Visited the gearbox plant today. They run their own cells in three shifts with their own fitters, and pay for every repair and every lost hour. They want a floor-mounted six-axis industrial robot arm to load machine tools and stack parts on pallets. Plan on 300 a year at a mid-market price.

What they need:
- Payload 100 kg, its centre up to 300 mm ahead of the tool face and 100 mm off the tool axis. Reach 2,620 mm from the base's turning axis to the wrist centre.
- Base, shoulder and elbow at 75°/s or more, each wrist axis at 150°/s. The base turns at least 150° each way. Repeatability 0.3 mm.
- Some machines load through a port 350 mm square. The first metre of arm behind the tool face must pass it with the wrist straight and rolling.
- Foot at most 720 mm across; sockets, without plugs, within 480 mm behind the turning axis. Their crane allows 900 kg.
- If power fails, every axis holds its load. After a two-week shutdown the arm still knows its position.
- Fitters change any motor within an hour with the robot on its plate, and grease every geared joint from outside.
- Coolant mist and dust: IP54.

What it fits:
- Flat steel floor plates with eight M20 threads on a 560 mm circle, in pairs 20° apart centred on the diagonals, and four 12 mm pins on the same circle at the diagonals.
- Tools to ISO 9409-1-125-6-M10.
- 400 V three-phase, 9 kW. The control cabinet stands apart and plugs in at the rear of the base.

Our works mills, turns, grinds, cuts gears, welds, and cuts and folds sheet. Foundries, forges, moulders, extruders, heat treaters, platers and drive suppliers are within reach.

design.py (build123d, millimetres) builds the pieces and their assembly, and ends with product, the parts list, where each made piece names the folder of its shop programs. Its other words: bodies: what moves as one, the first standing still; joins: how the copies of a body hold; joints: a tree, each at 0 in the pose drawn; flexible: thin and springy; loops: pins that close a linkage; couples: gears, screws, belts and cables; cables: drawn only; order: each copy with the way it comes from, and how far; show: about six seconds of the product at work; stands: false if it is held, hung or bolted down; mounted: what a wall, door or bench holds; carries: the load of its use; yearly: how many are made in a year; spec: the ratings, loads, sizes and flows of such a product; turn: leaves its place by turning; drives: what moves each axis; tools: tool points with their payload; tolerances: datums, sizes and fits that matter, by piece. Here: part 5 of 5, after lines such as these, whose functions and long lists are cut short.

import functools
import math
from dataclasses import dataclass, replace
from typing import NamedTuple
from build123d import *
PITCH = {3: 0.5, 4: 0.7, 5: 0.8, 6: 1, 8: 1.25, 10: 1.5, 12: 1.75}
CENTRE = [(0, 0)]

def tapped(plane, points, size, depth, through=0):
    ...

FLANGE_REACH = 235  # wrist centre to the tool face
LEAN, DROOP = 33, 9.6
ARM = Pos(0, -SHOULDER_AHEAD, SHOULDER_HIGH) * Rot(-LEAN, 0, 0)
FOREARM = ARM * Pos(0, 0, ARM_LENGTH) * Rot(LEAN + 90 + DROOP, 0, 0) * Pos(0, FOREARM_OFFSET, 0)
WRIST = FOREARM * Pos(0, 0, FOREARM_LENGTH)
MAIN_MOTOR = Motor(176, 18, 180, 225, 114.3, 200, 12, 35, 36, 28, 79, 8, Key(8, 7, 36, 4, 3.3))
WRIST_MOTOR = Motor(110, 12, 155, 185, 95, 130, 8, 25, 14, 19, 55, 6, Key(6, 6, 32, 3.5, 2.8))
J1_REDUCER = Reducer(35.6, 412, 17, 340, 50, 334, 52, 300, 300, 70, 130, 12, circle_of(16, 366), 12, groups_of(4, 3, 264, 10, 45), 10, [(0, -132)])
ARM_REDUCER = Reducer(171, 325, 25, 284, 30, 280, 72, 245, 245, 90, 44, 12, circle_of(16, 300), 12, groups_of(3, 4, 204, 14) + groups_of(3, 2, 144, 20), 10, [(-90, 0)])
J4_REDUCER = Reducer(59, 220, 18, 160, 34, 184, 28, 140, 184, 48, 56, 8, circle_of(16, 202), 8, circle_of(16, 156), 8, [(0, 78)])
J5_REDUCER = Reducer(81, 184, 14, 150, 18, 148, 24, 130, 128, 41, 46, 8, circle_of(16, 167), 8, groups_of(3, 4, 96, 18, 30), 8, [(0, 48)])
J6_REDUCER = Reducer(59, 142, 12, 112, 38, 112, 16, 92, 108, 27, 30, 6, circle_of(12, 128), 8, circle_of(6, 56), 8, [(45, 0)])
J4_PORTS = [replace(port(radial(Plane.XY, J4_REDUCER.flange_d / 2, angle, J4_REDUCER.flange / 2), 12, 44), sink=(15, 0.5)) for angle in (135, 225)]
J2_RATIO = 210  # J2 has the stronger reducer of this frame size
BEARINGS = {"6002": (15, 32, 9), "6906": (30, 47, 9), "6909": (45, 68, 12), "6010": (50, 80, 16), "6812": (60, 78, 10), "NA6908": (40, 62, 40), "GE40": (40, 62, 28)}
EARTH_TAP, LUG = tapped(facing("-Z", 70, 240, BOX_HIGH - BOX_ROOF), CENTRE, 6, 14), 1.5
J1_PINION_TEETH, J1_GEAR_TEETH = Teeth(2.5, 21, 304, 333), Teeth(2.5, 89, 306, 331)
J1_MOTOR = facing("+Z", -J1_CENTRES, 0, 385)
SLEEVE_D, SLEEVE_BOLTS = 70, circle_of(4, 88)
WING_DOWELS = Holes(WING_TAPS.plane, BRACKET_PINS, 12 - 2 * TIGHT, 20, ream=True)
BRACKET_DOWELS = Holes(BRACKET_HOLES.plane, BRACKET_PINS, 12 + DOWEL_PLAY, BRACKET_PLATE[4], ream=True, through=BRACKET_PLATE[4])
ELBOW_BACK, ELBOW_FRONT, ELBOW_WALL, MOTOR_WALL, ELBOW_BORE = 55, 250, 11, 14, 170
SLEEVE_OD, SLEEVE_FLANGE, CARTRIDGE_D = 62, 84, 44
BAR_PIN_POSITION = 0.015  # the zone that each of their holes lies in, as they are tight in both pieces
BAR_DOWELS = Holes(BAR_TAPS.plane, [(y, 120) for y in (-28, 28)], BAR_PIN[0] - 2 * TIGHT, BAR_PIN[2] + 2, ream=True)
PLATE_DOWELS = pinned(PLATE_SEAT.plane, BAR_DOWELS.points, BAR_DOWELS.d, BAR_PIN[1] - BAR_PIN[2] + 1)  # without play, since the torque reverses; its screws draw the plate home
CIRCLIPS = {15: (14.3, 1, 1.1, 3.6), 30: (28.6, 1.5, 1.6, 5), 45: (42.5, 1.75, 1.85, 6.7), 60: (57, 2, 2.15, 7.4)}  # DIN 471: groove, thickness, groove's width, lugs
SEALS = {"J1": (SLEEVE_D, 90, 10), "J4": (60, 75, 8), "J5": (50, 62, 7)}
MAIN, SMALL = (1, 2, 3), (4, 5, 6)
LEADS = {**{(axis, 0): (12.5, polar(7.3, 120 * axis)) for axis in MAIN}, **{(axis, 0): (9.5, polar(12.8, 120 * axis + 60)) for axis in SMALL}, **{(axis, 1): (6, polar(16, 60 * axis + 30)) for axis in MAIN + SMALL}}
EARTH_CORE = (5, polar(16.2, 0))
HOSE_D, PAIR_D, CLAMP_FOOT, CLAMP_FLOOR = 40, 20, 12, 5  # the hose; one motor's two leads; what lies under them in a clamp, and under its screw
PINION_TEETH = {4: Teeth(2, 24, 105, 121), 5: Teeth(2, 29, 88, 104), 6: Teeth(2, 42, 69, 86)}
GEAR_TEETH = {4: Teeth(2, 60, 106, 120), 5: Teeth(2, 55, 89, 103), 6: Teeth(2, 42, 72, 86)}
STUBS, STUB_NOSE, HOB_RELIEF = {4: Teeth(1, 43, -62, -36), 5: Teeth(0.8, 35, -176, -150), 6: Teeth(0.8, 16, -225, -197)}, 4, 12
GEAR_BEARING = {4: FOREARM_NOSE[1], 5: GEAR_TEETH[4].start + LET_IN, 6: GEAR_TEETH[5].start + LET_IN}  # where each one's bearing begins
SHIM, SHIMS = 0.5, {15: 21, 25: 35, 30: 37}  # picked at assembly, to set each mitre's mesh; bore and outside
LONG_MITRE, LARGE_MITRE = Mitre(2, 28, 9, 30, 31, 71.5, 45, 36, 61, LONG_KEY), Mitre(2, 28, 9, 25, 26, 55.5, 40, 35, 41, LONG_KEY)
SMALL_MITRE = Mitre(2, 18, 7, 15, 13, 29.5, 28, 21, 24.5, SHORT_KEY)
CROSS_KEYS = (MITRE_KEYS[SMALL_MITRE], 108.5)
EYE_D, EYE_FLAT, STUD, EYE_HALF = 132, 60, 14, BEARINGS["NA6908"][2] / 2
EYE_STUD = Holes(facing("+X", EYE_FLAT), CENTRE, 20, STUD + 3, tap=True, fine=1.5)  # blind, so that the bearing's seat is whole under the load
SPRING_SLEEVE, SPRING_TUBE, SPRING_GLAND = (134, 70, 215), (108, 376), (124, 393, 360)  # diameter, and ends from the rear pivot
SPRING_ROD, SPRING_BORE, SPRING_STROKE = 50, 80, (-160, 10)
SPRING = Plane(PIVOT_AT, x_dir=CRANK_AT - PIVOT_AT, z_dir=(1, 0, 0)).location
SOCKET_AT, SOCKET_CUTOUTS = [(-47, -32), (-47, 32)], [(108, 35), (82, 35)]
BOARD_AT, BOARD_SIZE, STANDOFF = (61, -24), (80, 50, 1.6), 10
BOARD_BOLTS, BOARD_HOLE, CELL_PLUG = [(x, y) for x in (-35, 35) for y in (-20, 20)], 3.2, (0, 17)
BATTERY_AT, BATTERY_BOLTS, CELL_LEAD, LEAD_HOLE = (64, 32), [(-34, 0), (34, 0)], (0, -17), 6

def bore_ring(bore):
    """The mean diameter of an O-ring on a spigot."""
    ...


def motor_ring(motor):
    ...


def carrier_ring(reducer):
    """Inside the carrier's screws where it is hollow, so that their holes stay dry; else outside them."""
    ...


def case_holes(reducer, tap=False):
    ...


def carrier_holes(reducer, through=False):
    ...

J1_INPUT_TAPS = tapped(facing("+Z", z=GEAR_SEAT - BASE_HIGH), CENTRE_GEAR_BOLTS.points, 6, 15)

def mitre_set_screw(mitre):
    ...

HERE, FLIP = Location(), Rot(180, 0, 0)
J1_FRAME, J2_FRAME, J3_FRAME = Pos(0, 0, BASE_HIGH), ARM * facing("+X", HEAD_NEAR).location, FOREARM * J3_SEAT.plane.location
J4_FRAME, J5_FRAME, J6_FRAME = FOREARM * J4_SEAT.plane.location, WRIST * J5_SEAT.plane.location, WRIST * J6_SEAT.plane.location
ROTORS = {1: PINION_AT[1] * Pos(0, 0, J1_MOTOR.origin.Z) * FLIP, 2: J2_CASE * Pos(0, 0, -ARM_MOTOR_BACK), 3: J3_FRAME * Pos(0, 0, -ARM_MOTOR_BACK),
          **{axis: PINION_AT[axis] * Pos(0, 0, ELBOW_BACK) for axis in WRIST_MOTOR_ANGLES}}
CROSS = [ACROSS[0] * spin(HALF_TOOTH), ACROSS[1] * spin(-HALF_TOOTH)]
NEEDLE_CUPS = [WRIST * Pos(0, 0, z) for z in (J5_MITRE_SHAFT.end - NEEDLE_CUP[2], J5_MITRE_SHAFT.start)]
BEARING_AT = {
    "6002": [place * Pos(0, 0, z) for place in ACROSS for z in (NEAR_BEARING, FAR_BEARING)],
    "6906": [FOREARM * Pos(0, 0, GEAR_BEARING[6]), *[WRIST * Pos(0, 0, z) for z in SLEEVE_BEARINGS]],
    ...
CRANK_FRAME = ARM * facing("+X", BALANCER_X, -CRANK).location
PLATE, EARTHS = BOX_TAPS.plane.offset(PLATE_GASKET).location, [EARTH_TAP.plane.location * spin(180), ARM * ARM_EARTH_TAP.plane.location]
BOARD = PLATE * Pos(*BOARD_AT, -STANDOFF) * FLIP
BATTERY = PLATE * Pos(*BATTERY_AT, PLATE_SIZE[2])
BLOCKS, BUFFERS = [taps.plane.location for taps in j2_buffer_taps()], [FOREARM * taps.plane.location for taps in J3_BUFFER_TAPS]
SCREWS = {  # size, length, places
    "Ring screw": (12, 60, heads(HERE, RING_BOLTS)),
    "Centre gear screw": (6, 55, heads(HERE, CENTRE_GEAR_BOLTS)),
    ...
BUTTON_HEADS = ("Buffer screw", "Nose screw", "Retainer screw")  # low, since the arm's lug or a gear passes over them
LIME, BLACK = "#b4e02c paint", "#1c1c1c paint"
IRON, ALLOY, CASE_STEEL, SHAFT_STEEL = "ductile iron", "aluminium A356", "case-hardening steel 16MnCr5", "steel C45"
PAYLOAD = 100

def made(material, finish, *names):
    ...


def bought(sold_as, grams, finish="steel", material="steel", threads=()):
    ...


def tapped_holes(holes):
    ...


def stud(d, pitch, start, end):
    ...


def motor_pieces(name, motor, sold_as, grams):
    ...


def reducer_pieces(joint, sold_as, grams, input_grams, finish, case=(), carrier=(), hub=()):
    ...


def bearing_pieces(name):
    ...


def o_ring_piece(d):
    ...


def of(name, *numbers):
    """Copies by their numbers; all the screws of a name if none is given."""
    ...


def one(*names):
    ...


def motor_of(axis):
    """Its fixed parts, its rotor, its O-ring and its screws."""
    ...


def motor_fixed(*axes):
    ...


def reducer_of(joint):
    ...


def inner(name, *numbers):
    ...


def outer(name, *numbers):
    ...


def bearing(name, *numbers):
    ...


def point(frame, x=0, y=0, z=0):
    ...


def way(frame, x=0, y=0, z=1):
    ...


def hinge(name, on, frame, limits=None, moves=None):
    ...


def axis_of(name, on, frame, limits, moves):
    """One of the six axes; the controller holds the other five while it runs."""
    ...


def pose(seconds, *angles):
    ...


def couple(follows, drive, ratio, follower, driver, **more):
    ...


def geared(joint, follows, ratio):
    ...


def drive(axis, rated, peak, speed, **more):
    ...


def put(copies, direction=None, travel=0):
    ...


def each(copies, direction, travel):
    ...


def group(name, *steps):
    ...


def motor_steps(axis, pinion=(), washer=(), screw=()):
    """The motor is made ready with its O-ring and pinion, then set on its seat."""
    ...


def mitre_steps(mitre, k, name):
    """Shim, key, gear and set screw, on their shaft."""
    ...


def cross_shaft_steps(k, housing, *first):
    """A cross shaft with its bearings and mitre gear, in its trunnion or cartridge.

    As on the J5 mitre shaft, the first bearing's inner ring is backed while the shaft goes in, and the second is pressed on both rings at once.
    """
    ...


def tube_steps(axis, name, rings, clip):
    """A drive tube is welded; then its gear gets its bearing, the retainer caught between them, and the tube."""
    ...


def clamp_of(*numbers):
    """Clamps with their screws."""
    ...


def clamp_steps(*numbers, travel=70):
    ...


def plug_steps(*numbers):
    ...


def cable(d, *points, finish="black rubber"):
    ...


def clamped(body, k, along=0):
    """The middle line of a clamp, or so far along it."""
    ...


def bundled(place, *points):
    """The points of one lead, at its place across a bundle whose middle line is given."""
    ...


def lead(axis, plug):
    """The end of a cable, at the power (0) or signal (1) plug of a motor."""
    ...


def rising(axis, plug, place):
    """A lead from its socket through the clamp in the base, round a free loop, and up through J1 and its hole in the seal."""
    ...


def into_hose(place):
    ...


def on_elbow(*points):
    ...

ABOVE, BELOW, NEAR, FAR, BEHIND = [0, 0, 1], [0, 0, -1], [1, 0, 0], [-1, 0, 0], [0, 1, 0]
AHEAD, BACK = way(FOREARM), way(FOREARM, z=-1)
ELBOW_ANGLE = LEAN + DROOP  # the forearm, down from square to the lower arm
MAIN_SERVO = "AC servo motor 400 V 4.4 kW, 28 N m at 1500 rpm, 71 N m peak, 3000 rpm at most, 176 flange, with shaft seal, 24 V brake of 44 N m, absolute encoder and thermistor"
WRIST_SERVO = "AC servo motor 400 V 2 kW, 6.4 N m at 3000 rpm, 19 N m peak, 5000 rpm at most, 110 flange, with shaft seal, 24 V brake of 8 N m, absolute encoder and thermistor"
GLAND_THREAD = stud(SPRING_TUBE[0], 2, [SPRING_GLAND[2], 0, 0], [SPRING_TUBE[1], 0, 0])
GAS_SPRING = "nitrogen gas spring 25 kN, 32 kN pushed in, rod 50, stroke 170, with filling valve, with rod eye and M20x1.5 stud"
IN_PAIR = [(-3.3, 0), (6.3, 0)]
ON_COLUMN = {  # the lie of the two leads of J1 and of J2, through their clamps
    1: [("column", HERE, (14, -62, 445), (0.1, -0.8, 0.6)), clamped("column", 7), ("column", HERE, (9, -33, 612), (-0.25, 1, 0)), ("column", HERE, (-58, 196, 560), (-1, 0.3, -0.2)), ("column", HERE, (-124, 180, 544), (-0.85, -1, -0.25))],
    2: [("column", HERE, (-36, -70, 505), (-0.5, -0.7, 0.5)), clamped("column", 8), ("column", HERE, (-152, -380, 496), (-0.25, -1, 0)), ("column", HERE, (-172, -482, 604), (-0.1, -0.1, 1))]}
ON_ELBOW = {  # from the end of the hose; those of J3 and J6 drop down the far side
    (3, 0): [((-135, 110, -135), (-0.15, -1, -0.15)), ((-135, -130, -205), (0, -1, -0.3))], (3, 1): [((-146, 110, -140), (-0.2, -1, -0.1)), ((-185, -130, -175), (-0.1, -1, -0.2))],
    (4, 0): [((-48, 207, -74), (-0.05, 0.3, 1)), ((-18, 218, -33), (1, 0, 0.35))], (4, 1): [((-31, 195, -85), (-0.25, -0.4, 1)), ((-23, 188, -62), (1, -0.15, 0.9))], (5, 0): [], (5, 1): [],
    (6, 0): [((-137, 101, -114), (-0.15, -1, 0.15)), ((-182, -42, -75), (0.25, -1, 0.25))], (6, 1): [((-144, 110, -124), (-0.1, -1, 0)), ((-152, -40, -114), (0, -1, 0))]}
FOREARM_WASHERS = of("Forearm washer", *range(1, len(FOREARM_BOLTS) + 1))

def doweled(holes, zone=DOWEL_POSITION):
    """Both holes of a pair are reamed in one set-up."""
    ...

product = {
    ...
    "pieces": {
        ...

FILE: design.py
        **made(SHAFT_STEEL, "blackened steel", "Cable sleeve", "Trunnion", "Spacer ring", "Pin washer"),
        **made(SHAFT_STEEL, LIME, "Rear eye"),
        **made("alloy steel 42CrMo4", "blackened steel", "Tool flange", "Rear pin"),
        **made("alloy steel 42CrMo4", LIME, "Crank pin"),
        **made("mild steel S235", "zinc steel", "J1 washer", "Pinion washer", "J4 retainer", "J5 retainer", "J6 retainer", "Gland ring"),
        **made("mild steel S235", BLACK, "Connector plate", "Hose strap"),
        **made("phosphor bronze", "bronze", "Thrust ring"),
        **made("FR4", "green plastic", "Battery board"),
        **motor_pieces("Main motor", MAIN_MOTOR, MAIN_SERVO, 23000),
        **motor_pieces("Wrist motor", WRIST_MOTOR, WRIST_SERVO, 7500),
        **reducer_pieces("J1", "sealed hollow cycloidal reducer, through-bolted, 35.6 to 1, 3136 N m", 72000, 6000, LIME, hub=tapped_holes(J1_INPUT_TAPS)),
        **reducer_pieces("J2", "cycloidal reducer, through-bolted, 210 to 1, 4900 N m, 11000 N m tilting", 55000, 1000, "dark grey paint", case=tapped_holes(case_holes(ARM_REDUCER, True))),
        **reducer_pieces("J3", "cycloidal reducer, 171 to 1, 3136 N m", 44000, 1000, LIME, carrier=tapped_holes(carrier_holes(ARM_REDUCER))),
        **reducer_pieces("J4", "sealed hollow-crank cycloidal reducer with splined input, 59 to 1, 784 N m", 14000, 800, LIME, case=[thread for holes in J4_PORTS for thread in tapped_holes(holes)], carrier=tapped_holes(carrier_holes(J4_REDUCER))),
        **reducer_pieces("J5", "cycloidal reducer with input shaft, 81 to 1, 700 N m", 7500, 550, LIME, carrier=tapped_holes(carrier_holes(J5_REDUCER))),
        **reducer_pieces("J6", "cycloidal reducer with input shaft, 59 to 1, 245 N m", 4500, 330, LIME, carrier=tapped_holes(carrier_holes(J6_REDUCER))),
        "Long mitre gear": bought("hardened mitre gear, module 2, 28 teeth, long hub, bore 30 with keyway 8", 320, threads=tapped_holes(mitre_set_screw(LONG_MITRE))),
        "Large mitre gear": bought("hardened mitre gear, module 2, 28 teeth, bore 25 with keyway 8", 210, threads=tapped_holes(mitre_set_screw(LARGE_MITRE))),
        "Small mitre gear": bought("hardened mitre gear, module 2, 18 teeth, bore 15 with keyway 5", 70, threads=tapped_holes(mitre_set_screw(SMALL_MITRE))),
        "Gas spring barrel": bought(GAS_SPRING, 16000, BLACK, threads=[stud(EYE_STUD.d, EYE_STUD.pitch, [EYE_FLAT, 0, 0], [EYE_FLAT - STUD, 0, 0]), GLAND_THREAD]),
        "Gas spring gland": bought(GAS_SPRING, 1800, LIME, threads=[{**GLAND_THREAD, "male": False}]),
        "Gas spring rod": bought(GAS_SPRING, 6500, "chrome"),
        **{piece: entry for name in BEARINGS for piece, entry in bearing_pieces(name).items()},

        "Needle bearing": bought("sealed drawn cup needle bearing HK1516-2RS, 15 x 21 x 16", 14),
        "Thrust bearing": bought("needle thrust bearing AXK1528 with two washers AS1528, 15 x 28 x 4", 10),
        **{f"Shim {d}": bought(f"shim ring {d} x {outside}, picked from 0.2 to 0.8", round(0.003 * (outside**2 - d**2), 1)) for d, outside in SHIMS.items()},
        **{f"{joint} seal": bought(f"rotary shaft seal {shaft} x {outside} x {width}, type A, nbr", 30, "black rubber", "rubber") for joint, (shaft, outside, width) in SEALS.items()},
        "Main motor O-ring": o_ring_piece(motor_ring(MAIN_MOTOR)),
        "Wrist motor O-ring": o_ring_piece(motor_ring(WRIST_MOTOR)),
        **{f"{name} O-ring": o_ring_piece(carrier_ring(reducer)) for name, reducer in (("J1", J1_REDUCER), ("Arm", ARM_REDUCER), ("J4", J4_REDUCER), ("J5", J5_REDUCER), ("J6", J6_REDUCER))},
        **{f"{name} O-ring": o_ring_piece(bore_ring(bore)) for name, bore in (
            ("Arm case", ARM_REDUCER.pilot), ("J4 case", J4_REDUCER.pilot), ("J5 case", J5_REDUCER.pilot), ("J6 case", J6_REDUCER.pilot), ("Forearm", ELBOW_BORE), ("Trunnion", CARTRIDGE_D), ("Sleeve", SLEEVE_D))},
        "Thrust washer": bought("bronze thrust washer 15 x 22 x 1", 2, "bronze", "bronze"),
        "Bracket dowel": {"bought": "ISO2338 12x40"},
        "Side plate dowel": bought("hardened dowel pin 16 m6 x 32, steel, ISO 8734", 50),
        "Ring dowel": {"bought": "ISO2338 8x50"},
        "Carrier dowel": {"bought": "ISO2338 10x20"},
        "Link dowel": {"bought": "ISO2338 8x20"},
        "Forearm washer": {"bought": "ISO7089 M8", "finish": "blackened steel"},
        "Hose clamp": bought("strain relief clamp with locking lid and rubber liner, for a hose or bundle of 40, one M6 screw", 35, "black plastic", "PA6"),
        "Lead clamp": bought("strain relief clamp with locking lid and rubber liner, for a bundle of 20, one M6 screw", 15, "black plastic", "PA6"),
        "Earth lug": bought("crimped ring lug M6, 6 mm2, toothed", 3, "zinc steel", "copper"),
        **{f"Circlip {d}": {**bought(f"shaft circlip DIN 471 {d} x {thick}", round(d * d / 300, 1), "blackened steel", "spring steel"), "flexible": True} for d, (_, thick, _, _) in CIRCLIPS.items()},
        "Long key": bought("parallel key DIN6885 A 8 x 7 x 18", 7),
        "Short key": bought("parallel key DIN6885 A 5 x 5 x 14", 2.5),
        "Mitre set screw": {"bought": "ISO4026 M5x6"},
        "Tube set screw": {"bought": "ISO4026 M5x5"},
        "Block buffer": bought("polyurethane block buffer 52 x 28 x 18 on a steel plate, for two M6 screws", 50, LIME, "rubber"),
        "Buffer": bought("polyurethane stop buffer 30 x 18 with M8 stud", 28, LIME, "rubber", [stud(8, PITCH[8], [0, 0, 0], [0, 0, -12])]),
        "Grease nipple": bought("grease nipple DIN 71412 A M10x1", 6, "zinc steel", threads=[stud(10, 1, [0, 0, 0], [0, 0, -5.5])]),
        "Plug": bought("screw plug DIN908 M10x1, steel, hexagon socket 5", 7.3, "zinc steel", threads=[stud(10, 1, [0, 0, 0], [0, 0, -8])]),
        "Tube plug": bought("ribbed sealing plug with head, NBR, for a bore of 12", 2, "black rubber", "rubber"),
        "Grommet": bought("slit guard grommet with a soft lip, EPDM, for a bore of 60", 20, "black rubber", "rubber"),
        "Lead seal": bought("slit multi-hole cable gland insert, NBR, IP65, 72 x 17 free, for leads of 3 x 12.5, 3 x 9.5, 6 x 6 and 1 x 5", 60, "black rubber", "rubber"),
        "Lead grommet": bought("slit grommet, EPDM, for a hole of 6 and a lead of 3", 0.3, "black rubber", "rubber"),
        "Cell hood": bought("hood for one C cell, 96 x 50 x 32, with its gasket, IP65", 35, "black plastic", "ABS"),
        "Power socket": bought("rectangular bulkhead connector, size 24B, IP65, keyed frame with earth contact and six modules: three of 3 x 40 A and two of 6 x 16 A for 500 V, one of 12 x 10 A", 380, "grey paint", "aluminium"),
        "Signal socket": bought("rectangular bulkhead connector, size 16B, IP65, keyed insert of 72 gilt signal contacts with earth contact", 260, "grey paint", "aluminium"),
        "Standoff": bought("hexagon standoff M3 x 10, male and female", 2, "brass", "brass", [stud(3, 0.5, [0, 0, 0], [0, 0, -4]), *tapped_holes(tapped(Plane.XY.offset(STANDOFF), CENTRE, 3, 7))]),
        "Battery": bought("lithium thionyl chloride cell C 3.6 V, not rechargeable, in a clip, with leads and a keyed plug", 60, "blue plastic", "PP"),
        **{name: {"bought": f"ISO{7380 if name in BUTTON_HEADS else 4762} M{size}x{length}", "finish": "blackened steel"} for name, (size, length, _) in SCREWS.items()},
    },
    "bodies": {
        "base": one("Base"),
        "column": one("Column", "Column screw", "J1 reducer carrier", "J1 O-ring", "Cable sleeve", "Sleeve screw", "J2 reducer case", "J2 case screw", "Balancer bracket", "Bracket screw", "Rear pin", "Rear pin screw")
        + motor_fixed(1, 2) + one("Spacer ring", "Pin washer", "Buffer screw", "Carrier dowel") + inner("GE40") + of("Block buffer", 1, 2) + of("Plug", 1, 2, 3, 4) + of("Bracket dowel", 1, 2) + of("Arm case O-ring")
        + one("Grommet", "Lead seal", "Gland ring", "Sleeve O-ring") + clamp_of(2, 3, 7, 8),
        "lower arm": one("Lower arm", "J2 reducer carrier", "J2 carrier screw", "J3 reducer carrier", "J3 carrier screw", "Crank pin", "Crank pin screw") + of("Arm O-ring", 1, 2) + inner("NA6908")
        + of("Carrier dowel", 2, 3) + one("Grease nipple") + of("Earth lug", 2) + of("Earth screw", 2) + clamp_of(4, 5),
        "elbow": one("Elbow housing", "J3 reducer case", "J3 case screw", "Forearm", "Forearm screw", "J4 reducer case", "J4 case screw", "J4 seal", "J4 retainer", "Nose screw") + motor_fixed(3, 4, 5, 6) + outer("6812") + of("Buffer", 1, 2)
        + of("Plug", *range(5, 11)) + of("Arm case O-ring", 2) + one("J4 case O-ring", "Forearm O-ring", "Hose strap", "Strap screw") + FOREARM_WASHERS + of("Link dowel", 4) + clamp_of(6),
        "wrist": one("Wrist body", "Wrist screw", "J4 reducer carrier", "J4 O-ring", "Pinion sleeve", "J5 reducer case", "J5 case screw", "Trunnion", "Trunnion screw") + outer("6906", 2, 3) + outer("6002", 1, 2) + inner("6010")
        + of("Plug", 11, 12) + one("J5 case O-ring", "Trunnion O-ring", "Link dowel"),
        "swing": one("Swing housing", "Side plate", "Side plate screw", "J5 carrier screw", "J5 reducer carrier", "J5 O-ring", "J5 seal", "Cartridge", "Cartridge screw", "Cheek gasket", "Cheek cover", "Cover screw",
                     "J6 reducer case", "J6 case screw", "J6 case O-ring") + of("Side plate dowel", 1, 2) + of("Plug", *range(13, 17)) + outer("6010") + outer("6002", 3, 4) + of("Link dowel", 2),
        "flange": one("Tool flange", "Flange screw", "J6 reducer carrier", "J6 O-ring") + of("Link dowel", 3),
        "J1 input": one("J1 reducer input", "Centre gear", "Centre gear screw", "J1 seal"),
        "J1 rotor": motor_of(1)[1] + one("J1 pinion", "J1 washer", "J1 pinion screw"),
        "J2 rotor": motor_of(2)[1] + one("J2 reducer input"),
        "J3 rotor": motor_of(3)[1] + one("J3 reducer input"),
        "J4 rotor": motor_of(4)[1] + one("J4 pinion", "J4 pinion screw") + of("Pinion washer", 1),
        "J5 rotor": motor_of(5)[1] + one("J5 pinion") + of("Pinion screw", 1) + of("Pinion washer", 2),
        "J6 rotor": motor_of(6)[1] + one("J6 pinion") + of("Pinion screw", 2) + of("Pinion washer", 3),
        "J4 shaft": one("J4 reducer input", "J4 tube", "J4 spline sleeve", "J4 gear", "Tube set screw", "Circlip 60", "J5 retainer") + of("Retainer screw", 1, 2, 3, 4) + inner("6812") + outer("6909"),
        "J5 gear": one("J5 gear", "J5 tube", "J5 spline sleeve", "Circlip 45", "J6 retainer") + of("Retainer screw", 5, 6, 7, 8) + of("Tube set screw", 2) + inner("6909") + outer("6906", 1),
        "J5 shaft": one("J5 mitre shaft", "Long mitre gear", "Mitre set screw", "Long key", "Shim 30", "Thrust bearing") + of("Circlip 30", 2) + of("Needle bearing", 1, 2) + inner("6906", 2, 3),
        "J5 input": one("J5 reducer input", "Large mitre gear", "Shim 25") + of("Long key", 2) + of("Mitre set screw", 2),
        "J6 gear": one("J6 gear", "J6 shaft", "J6 spline sleeve", "Circlip 30", "Tube plug") + of("Tube set screw", 3) + inner("6906", 1),
        "J6 shaft": one("J6 mitre shaft", "Small mitre gear", "Short key", "Thrust washer") + of("Circlip 15", 3) + of("Shim 15", 1, 5) + of("Mitre set screw", 3),
        "cheek gear": one("Cheek gear"),
        **{f"cross shaft {k}": of("Cross shaft", k) + of("Cheek gear", 2) * (k - 1) + of("Circlip 15", k) + of("Small mitre gear", k + 1) + of("Shim 15", k + 1) + of("Mitre set screw", k + 3) + of("Short key", k + 1, k + 4)
           + inner("6002", 2 * k - 1, 2 * k) for k in (1, 2)},
        "J6 input": one("J6 reducer input") + of("Small mitre gear", 4) + of("Shim 15", 4) + of("Short key", 4) + of("Mitre set screw", 6),
        "balancer barrel": one("Gas spring barrel", "Gas spring gland", "Rear eye", "Eye cap", "Eye cap screw") + outer("GE40"),
        "balancer rod": one("Gas spring rod") + of("Thrust ring", 1, 2) + outer("NA6908"),
    },
    # All screws are of class 12.9, and set with threadlocker; it also seals those whose holes open into a grease room or the base, and the plugs.
    # Those of the forearm and the J3 and J4 cases go 2.1 to 2.5 diameters into the aluminium. All that go into it are tightened as class 8.8: M8 to 23 N m, M12 to 80.
    # The 6812 also has retaining compound in its seat, since warm aluminium grows away from it
    # The two gaskets are drawn as cut; their screws squeeze them by a tenth to a fifth
    "joins": [[ring, seat, "press"] for rings, seat in (
        (outer("6002", 1, 2) + inner("6010"), "Trunnion-1"), (outer("6002", 3, 4), "Cartridge-1"), (outer("6906", 2, 3), "Pinion sleeve-1"), (outer("6010") + one("J5 seal") + of("Side plate dowel", 1, 2), "Swing housing-1"),
        (outer("6812") + one("J4 seal"), "Forearm-1"), (outer("6909"), "J4 gear-1"), (outer("6906", 1), "J5 gear-1"), (of("Needle bearing", 1, 2), "J5 mitre shaft-1"),
        (inner("6812"), "J4 gear-1"), (inner("6909"), "J5 gear-1"), (inner("6906", 1), "J6 gear-1"), (inner("6906", 2, 3), "J5 mitre shaft-1"),
        (inner("6002", 1, 2), "Cross shaft-1"), (inner("6002", 3, 4), "Cross shaft-2"), (of("Side plate dowel", 1, 2), "Side plate-1"), (one("Tube plug"), "J6 shaft-1"),
        (one("J1 seal"), "Centre gear-1"), (one("Grommet", "Lead seal"), "Cable sleeve-1"), (one("Lead grommet"), "Connector plate-1"), (outer("GE40"), "Rear eye-1"),
        (outer("NA6908") + of("Thrust ring", 1, 2), "Gas spring rod-1"), (of("Bracket dowel", 1, 2), "Column-1"), (one("Ring dowel"), "Base-1"), (of("Link dowel", 4), "Elbow housing-1"),
        *[(of("Carrier dowel", axis), f"J{axis} reducer carrier-1") for axis in MAIN], *[(of("Link dowel", k), f"J{axis} reducer carrier-1") for k, axis in enumerate(SMALL, 1)]) for ring in rings]
    + [[f"J{axis} spline sleeve-1", f"{name}-1", "weld"] for axis, name in zip(SMALL, ("J4 tube", "J5 tube", "J6 shaft"))],
    "joints": [
        axis_of("J1", "base", J1_FRAME, [-170, 170], "column"),
        axis_of("J2", "column", J2_FRAME, [LEAN - 60, LEAN + 85], "lower arm"),
        axis_of("J3", "lower arm", J3_FRAME, [-145 - ELBOW_ANGLE, 84 - ELBOW_ANGLE], "elbow"),
        axis_of("J4", "elbow", J4_FRAME, [-360, 360], "wrist"),
        axis_of("J5", "wrist", J5_FRAME, [-125, 125], "swing"),
        axis_of("J6", "swing", J6_FRAME, [-360, 360], "flange"),
        hinge("J1 input", "column", J1_FRAME),
        hinge("J1 rotor", "column", J1_MOTOR.location),
        hinge("J2 rotor", "column", ROTORS[2]),
        *[hinge(f"J{axis} rotor", "elbow", ROTORS[axis]) for axis in (3, *SMALL)],
        hinge("J4 shaft", "elbow", FOREARM * Pos(0, 0, GEAR_BEARING[4])),
        *[hinge(f"J{axis} gear", "elbow", FOREARM * Pos(0, 0, GEAR_BEARING[axis])) for axis in (5, 6)],
        hinge("J5 shaft", "wrist", BEARING_AT["6906"][2]),
        hinge("J6 shaft", "wrist", NEEDLE_CUPS[0]),
        hinge("J5 input", "wrist", J5_FRAME),
        hinge("cross shaft 1", "wrist", BEARING_AT["6002"][1]),
        hinge("cheek gear", "swing", CROSS[0] * Pos(0, 0, CROSS_KEYS[1])),
        hinge("cross shaft 2", "swing", BEARING_AT["6002"][3]),
        hinge("J6 input", "swing", J6_FRAME),
        hinge("balancer barrel", "column", SPRING, [-6, 16]),
        {"name": "balancer rod", "type": "slide", "on": "balancer barrel", "moves": "balancer rod", "at": point(SPRING, SPRING_GLAND[1]), "axis": way(SPRING, 1, 0, 0), "range": list(SPRING_STROKE)},
    ],
    "loops": [
        {"between": ["balancer rod", "lower arm"], "at": point(CRANK_FRAME), "axis": NEAR},
        *[{"between": [f"J{axis} gear", f"J{axis} shaft"], "at": point(WRIST, STUBS[axis].module * STUBS[axis].count / 2, 0, (STUBS[axis].start + STUBS[axis].end) / 2), "axis": AHEAD} for axis in (5, 6)],
        {"between": ["cross shaft 1", "cheek gear"], "at": point(CROSS[0], SMALL_MITRE.bore / 2, 0, CROSS_KEYS[1]), "axis": FAR},
    ],
    "couples": [
        geared("J1", "J1 input", J1_REDUCER.ratio),
        couple("J1 rotor", "J1 input", -J1_GEAR_TEETH.count / J1_PINION_TEETH.count, "J1 pinion-1", "Centre gear-1"),
        geared("J2", "J2 rotor", J2_RATIO),
        geared("J3", "J3 rotor", -ARM_REDUCER.ratio),
        geared("J4", "J4 shaft", -J4_REDUCER.ratio),
        geared("J5", "J5 input", -J5_REDUCER.ratio),
        geared("J6", "J6 input", -J6_REDUCER.ratio),
        couple("J5 shaft", "J5 input", 1, "Long mitre gear-1", "Large mitre gear-1"),
        couple("cross shaft 2", "J6 input", -1, "Small mitre gear-3", "Small mitre gear-4"),
        couple("cheek gear", "cross shaft 2", -1, "Cheek gear-1", "Cheek gear-2"),
        couple("J6 shaft", "cross shaft 1", 1, "Small mitre gear-1", "Small mitre gear-2"),
        *[couple(f"J{axis} rotor", "J4 shaft" if axis == 4 else f"J{axis} gear", -GEAR_TEETH[axis].count / PINION_TEETH[axis].count, f"J{axis} pinion-1", f"J{axis} gear-1") for axis in SMALL],
    ],
    # Each rating is the reducer's, or the motor's times ratio and efficiency (0.85; 0.8 to 0.7 in the wrist), whichever is less.
    # The J6 motor turns with J4 as well as with J5
    "drives": [drive(1, 3100, 7800, 119), drive(2, 4900, 11000, 85), drive(3, 3100, 7800, 105), drive(4, 750, 1900, 185), drive(5, 700, 1750, 175, **{"with": "J4"}), drive(6, 240, 610, 260, **{"with": "J5"})],
    "tools": [{"on": "Tool flange-1", "at": point(WRIST, z=FLANGE_REACH), "payload_kg": PAYLOAD}],
    # Supply, all from the cabinet, through the two sockets on the base:
    #   motor power   3 x 400 V from one drive an axis; 17 A rated, 42 A for 3 s on J1 to J3; 7 A and 21 A on J4 to J6; power socket, 9 contacts of 40 A and 9 of its 12 of 16 A
    #   earth         from the power socket to its own screw in the base; in each power cable to the motor, and so to its link; and by a core of its own to the lower arm
    #   brakes        24 V, 1 A each, from each drive's brake output, in the power cable; without it they hold; power socket, 12 contacts of 10 A
    #   encoders      5 V, 0.15 A each, with a shielded data pair and the winding's thermistor to each drive's feedback input; signal socket, 36 contacts and 6 for the shields, of 72
    #   turn counts   3.6 V, 0.2 mA, from the cell through the battery board, with its fuse and diode, to the six encoders, in the signal cables
    #   The stop buttons, on cabinet and pendant, cut the drives on two channels and drop the brakes. There is no fan.
    # The leads are torsion cable for 180 degrees a metre. Between the clamp in the base and the seal on the column they lie loose for 1 m, which takes the 170 degrees of J1.
    # They fill a quarter of the J1 sleeve; the nine for the arm fill half of the hose, whose bore is 34.
    "cables": [
        cable(3, ("base", BATTERY, (*CELL_LEAD, 12), BELOW), ("base", BATTERY, (*CELL_LEAD, -14), BELOW), ("base", BOARD, (*CELL_PLUG, 8), BELOW)),
        cable(5, ("base", BOARD, (0, 0, 8), ABOVE), ("base", PLATE, (SOCKET_AT[1][0] + 32, SOCKET_AT[1][1] - 10, -18), ABOVE)),
        cable(5, ("base", PLATE, (SOCKET_AT[0][0] + 34, SOCKET_AT[0][1] - 12, -18), BELOW), ("base", EARTHS[0], (0, 20, LUG + 2), (0, -1, 0)), finish="green plastic"),
        cable(EARTH_CORE[0], *rising(0.8, 0, EARTH_CORE[1]), *into_hose(EARTH_CORE[1]), finish="green plastic"),
        cable(EARTH_CORE[0], ("lower arm", ARM, (246, -20, 1046), (-1, -0.5, -0.4)), ("lower arm", EARTHS[1], (0, 20, LUG + 2), (0, -1, 0)), finish="green plastic"),
        *[cable(d, *rising(axis, plug, place), *(into_hose(place) if axis > 2 else [*bundled(IN_PAIR[plug], *ON_COLUMN[axis]), lead(axis, plug)])) for (axis, plug), (d, place) in LEADS.items()],
        cable(PAIR_D, *ON_COLUMN[2][1:]),  # a braided sleeve over the leads of J2
        # The hose goes over the far skirt, round the shoulder, up the lower arm, and over the elbow to the clamp on its strap.
        # Between its clamps it hangs in free loops, long enough for J2 and J3; the points on the way only give its lie
        cable(HOSE_D, clamped("column", 2, -12), ("column", HERE, (-118, -422, 500), (0.55, -1, 0)), clamped("column", 3)),
        cable(HOSE_D, clamped("column", 3), ("column", HERE, (147, -503, 510), (1, -0.45, 0.2)), ("column", HERE, (294, -513, 564), (1, 0.55, 0.55)),
              ("lower arm", HERE, (351, -410, 627), (-0.05, 1, 0.5)), ("lower arm", ARM, (348, -41, 36), (-0.1, 0.35, 1)), ("lower arm", ARM, (287, 2, 154), (-0.8, 0, 1)), clamped("lower arm", 4),
              ("lower arm", ARM, (225, 0, 600), (0, 0, 1)), clamped("lower arm", 5), ("lower arm", ARM, (290, -77, 1142), (0.25, -0.65, 1)),
              *on_elbow(((284, -10, -27), (-0.25, 1, -0.4)), ((215, 99, -95), (-0.6, 0.85, -0.3)), ((115, 182, -116), (-0.9, 0.45, 0))), clamped("elbow", 6, 12)),
        *[cable(LEADS[key][0], *bundled([0.8 * v for v in LEADS[key][1]], clamped("elbow", 6)), *on_elbow(*points), lead(*key)) for key, points in ON_ELBOW.items()],
    ],
    # Until the harness is in, the base stands on trestles, open from below.
    "order": [
        put(one("Base")), put(of("Earth lug", 1), BELOW, 30), put(of("Earth screw", 1), BELOW, 30), put(one("Stop pin"), BELOW, 130), put(one("Stop pin screw"), BELOW, 30), *clamp_steps(1), put(one("Ring dowel"), ABOVE, 30),
        put(reducer_of("J1"), ABOVE, 120), put(one("Swivel ring"), ABOVE, 120), put(one("Ring screw"), ABOVE, 100),
        put(one("Centre gear"), ABOVE, 60), put(one("Centre gear screw", "J1 seal", "J1 O-ring", "Carrier dowel"), ABOVE, 80),
        put(one("Column"), ABOVE, 150), put(one("Column screw"), BELOW, 150),
        group("sleeve", put(one("Cable sleeve")), put(one("Sleeve O-ring"), BELOW, 210), put(one("Grommet"), BELOW, 30)), put(["@sleeve"], ABOVE, 720),
        put(one("Lead seal"), ABOVE, 30), put(one("Gland ring"), ABOVE, 30), put(one("Sleeve screw"), ABOVE, 50), *plug_steps(1, 2, 3, 4),
        *[put(copies, way(BLOCKS[k - 1]), 30) for k in (1, 2) for copies in (of("Block buffer", k), of("Buffer screw", 2 * k - 1, 2 * k))],
        *clamp_steps(2, 3, 7, 8), put(of("Bracket dowel", 1, 2), ABOVE, 40), put(one("Balancer bracket"), ABOVE, 520), put(one("Bracket screw"), ABOVE, 520),
        *motor_steps(1, one("J1 pinion"), one("J1 washer"), one("J1 pinion screw")),
        group("lower arm", put(reducer_of("J2")), put(of("Arm case O-ring", 1), FAR, 40), put(of("Arm O-ring", 1) + of("Carrier dowel", 2), NEAR, 30), put(one("Lower arm"), NEAR, 150), put(one("J2 carrier screw"), FAR, 150),
              *clamp_steps(4, 5, travel=150), put(of("Earth lug", 2), NEAR, 90), put(of("Earth screw", 2), NEAR, 90)),
        put(["@lower arm"], NEAR, 320), put(one("J2 case screw"), FAR, 140),
        *motor_steps(2),
        *tube_steps(4, "J4 tube", bearing("6812"), "Circlip 60"), *tube_steps(5, "J5 tube", bearing("6909"), "Circlip 45"), *tube_steps(6, "J6 shaft", bearing("6906", 1), "Circlip 30"),
        group("J4 reducer", put(reducer_of("J4")), put(one("J4 case O-ring"), BACK, 80), put(one("Link dowel"), AHEAD, 30), *plug_steps(9, 10)),
        group("J3 reducer", put(reducer_of("J3")), put(of("Arm case O-ring", 2), FAR, 40), put(of("Carrier dowel", 3), NEAR, 30)),
        group("forearm", put(one("Forearm")), put(one("Forearm O-ring"), BACK, 120), put(["@J4 reducer"], AHEAD, 80), put(one("J4 case screw"), AHEAD, 80), put(one("J4 seal"), BACK, 50),
              put(["@J4 gear"], BACK, 850), put(one("Nose screw"), BACK, 60), put(["@J5 gear"], BACK, 1000), put(of("Retainer screw", 1, 2, 3, 4), BACK, 40),
              put(["@J6 gear"], BACK, 1000), put(of("Retainer screw", 5, 6, 7, 8), BACK, 40), put(one("Tube plug"), BACK, 30)),
        group("elbow", put(one("Elbow housing")), *plug_steps(5, 6, 7, 8), *[put(of("Buffer", k), way(BUFFERS[k - 1]), 20) for k in (1, 2)], put(of("Link dowel", 4), AHEAD, 30),
              put(["@forearm"], AHEAD, 220), *each(FOREARM_WASHERS + one("Forearm screw"), AHEAD, 60), put(["@J3 reducer"], NEAR, 100), put(one("J3 case screw") + of("Arm O-ring", 2), NEAR, 100), *motor_steps(3)),
        put(["@elbow"], FAR, 500), put(one("J3 carrier screw"), NEAR, 140),
        group("J6 mitre shaft", put(one("J6 mitre shaft")), *mitre_steps(SMALL_MITRE, 1, "Small mitre gear")),
        group("J5 mitre shaft", put(one("J5 mitre shaft")), put(of("Needle bearing", 1), AHEAD, 30), put(of("Needle bearing", 2), BACK, 30)),
        group("wrist shafts", put(one("Pinion sleeve")), put(bearing("6906", 3), AHEAD, 30), put(["@J5 mitre shaft"], AHEAD, 120), put(bearing("6906", 2), BACK, 90), put(of("Circlip 30", 2), BACK, 80),
              *mitre_steps(LONG_MITRE, 1, "Long mitre gear"), put(one("Thrust bearing"), AHEAD, 30), put(["@J6 mitre shaft"], AHEAD, 230), *each(one("Thrust washer") + of("Shim 15", 5) + of("Circlip 15", 3), BACK, 60)),
        cross_shaft_steps(1, "Trunnion", put(one("Trunnion O-ring"), NEAR, 30)), cross_shaft_steps(2, "Cartridge"),
        group("J5 reducer", put(reducer_of("J5")), *mitre_steps(LARGE_MITRE, 1, "Large mitre gear"), put(one("J5 O-ring") + of("Link dowel", 2), NEAR, 20), put(one("J5 case O-ring"), FAR, 50)),
        group("J6 reducer", put(reducer_of("J6")), *mitre_steps(SMALL_MITRE, 4, "Small mitre gear"), put(one("J6 O-ring") + of("Link dowel", 3), AHEAD, 20), put(one("J6 case O-ring"), BACK, 80)),
        group("swing", put(one("Swing housing")), *plug_steps(15, 16), put(of("Side plate dowel", 1, 2), NEAR, 30), put(one("J5 seal"), FAR, 60), put(["@Cartridge"], FAR, 130), put(one("Cartridge screw"), FAR, 50),
              put(["@J6 reducer"], AHEAD, 100), put(one("J6 case screw"), AHEAD, 50), put(one("Tool flange"), AHEAD, 30), put(one("Flange screw"), AHEAD, 50)),
        group("wrist", put(one("Wrist body")), *plug_steps(11, 12), put(["@wrist shafts"], BACK, 220), put(["@Trunnion"], FAR, 100), put(one("Trunnion screw"), FAR, 70),
              put(["@J5 reducer"], NEAR, 100), put(one("J5 case screw"), NEAR, 60), put(["@swing"], FAR, 260), put(bearing("6010"), FAR, 60), put(one("Side plate"), NEAR, 30), put(one("J5 carrier screw", "Side plate screw"), NEAR, 50),
              *[step for k in (1, 2) for step in (put(of("Short key", k + 4), way(CROSS[k - 1], 1, 0, 0), 8), put(of("Cheek gear", k), FAR, 40), put(of("Circlip 15", k), FAR, 20))],
              put(one("Cheek gasket"), FAR, 20), put(one("Cheek cover"), FAR, 20), put(one("Cover screw"), FAR, 30), *plug_steps(13, 14)),
        # The wrist goes on before its motors, so that the tubes turn freely while the splines find each other.
        put(one("J4 O-ring"), AHEAD, 80), put(["@wrist"], AHEAD, 120), *each(one("Wrist screw"), AHEAD, 40),
        *motor_steps(4, one("J4 pinion"), of("Pinion washer", 1), one("J4 pinion screw")),
        *motor_steps(5, one("J5 pinion"), of("Pinion washer", 2), of("Pinion screw", 1)),
        *motor_steps(6, one("J6 pinion"), of("Pinion washer", 3), of("Pinion screw", 2)),
        put(one("Hose strap"), way(FOREARM, 0, 1, 0), 60), put(one("Strap screw"), way(FOREARM, 0, 1, 0), 60), *clamp_steps(6),
        group("balancer", put(one("Gas spring barrel", "Gas spring gland", "Gas spring rod")), put(bearing("NA6908"), NEAR, 60), put(of("Thrust ring", 1), NEAR, 30), put(of("Thrust ring", 2), FAR, 30),
              put(one("Rear eye"), way(SPRING, -1, 0, 0), 60), put(bearing("GE40"), NEAR, 80), put(one("Spacer ring"), FAR, 40)),
        {**put(["@balancer"], BEHIND, 900), "turn": {"at": point(CRANK_FRAME), "axis": NEAR, "angle": 14}}, put(one("Crank pin"), NEAR, 160), put(one("Crank pin screw") + one("Grease nipple"), NEAR, 40),
        put(one("Rear pin"), FAR, 140), put(one("Pin washer"), NEAR, 70), put(one("Rear pin screw"), NEAR, 90), put(one("Eye cap"), NEAR, 60), put(one("Eye cap screw"), NEAR, 40),
        group("connector plate", put(one("Connector plate")), put(one("Power socket", "Signal socket", "Lead grommet"), BEHIND, 40), put(one("Socket screw", "Battery"), BEHIND, 40), put(of("Board screw", 5, 6), BEHIND, 40),
              put(one("Cell hood"), BEHIND, 40), put(one("Hood screw"), BEHIND, 40), put(of("Standoff", 1, 2, 3, 4), [0, -1, 0], 30), put(one("Battery board"), [0, -1, 0], 30), put(of("Board screw", 1, 2, 3, 4), [0, -1, 0], 30)),
        put(one("Plate gasket"), BEHIND, 20), put(["@connector plate"], BEHIND, 80), put(one("Plate screw"), BEHIND, 40),
    ],
    "show": [
        pose(1.4, -55, 62, -12, 0, 30, 0),
        pose(1.1, -55, 20, -45, 0, 75, 180),
        pose(1.7, 120, 20, -45, 180, -70, -180),
        pose(0.9, 120, 70, -35, 180, -45, -180),
        pose(1.5, 0, 0, 0, 0, 0, 0),
    ],
    "tolerances": {"Column": doweled(WING_DOWELS), "Balancer bracket": doweled(BRACKET_DOWELS), "Swing housing": doweled(BAR_DOWELS, BAR_PIN_POSITION), "Side plate": doweled(PLATE_DOWELS, BAR_PIN_POSITION)},
    "carries": [{"on": one("Tool flange"), "newtons": round(9.81 * PAYLOAD)}],
    # It is bolted on a flat steel plate, which closes the base from below, and works inside a fence.
    "stands": False,
    "mounted": one("Base"),
    "spec": {"grams": 770000, "volts": 400, "watts": 9000, "ip": 54, "mates": [["Tool flange-1", "PCD 125"], ["Base-1", "PCD 560"]]},
}
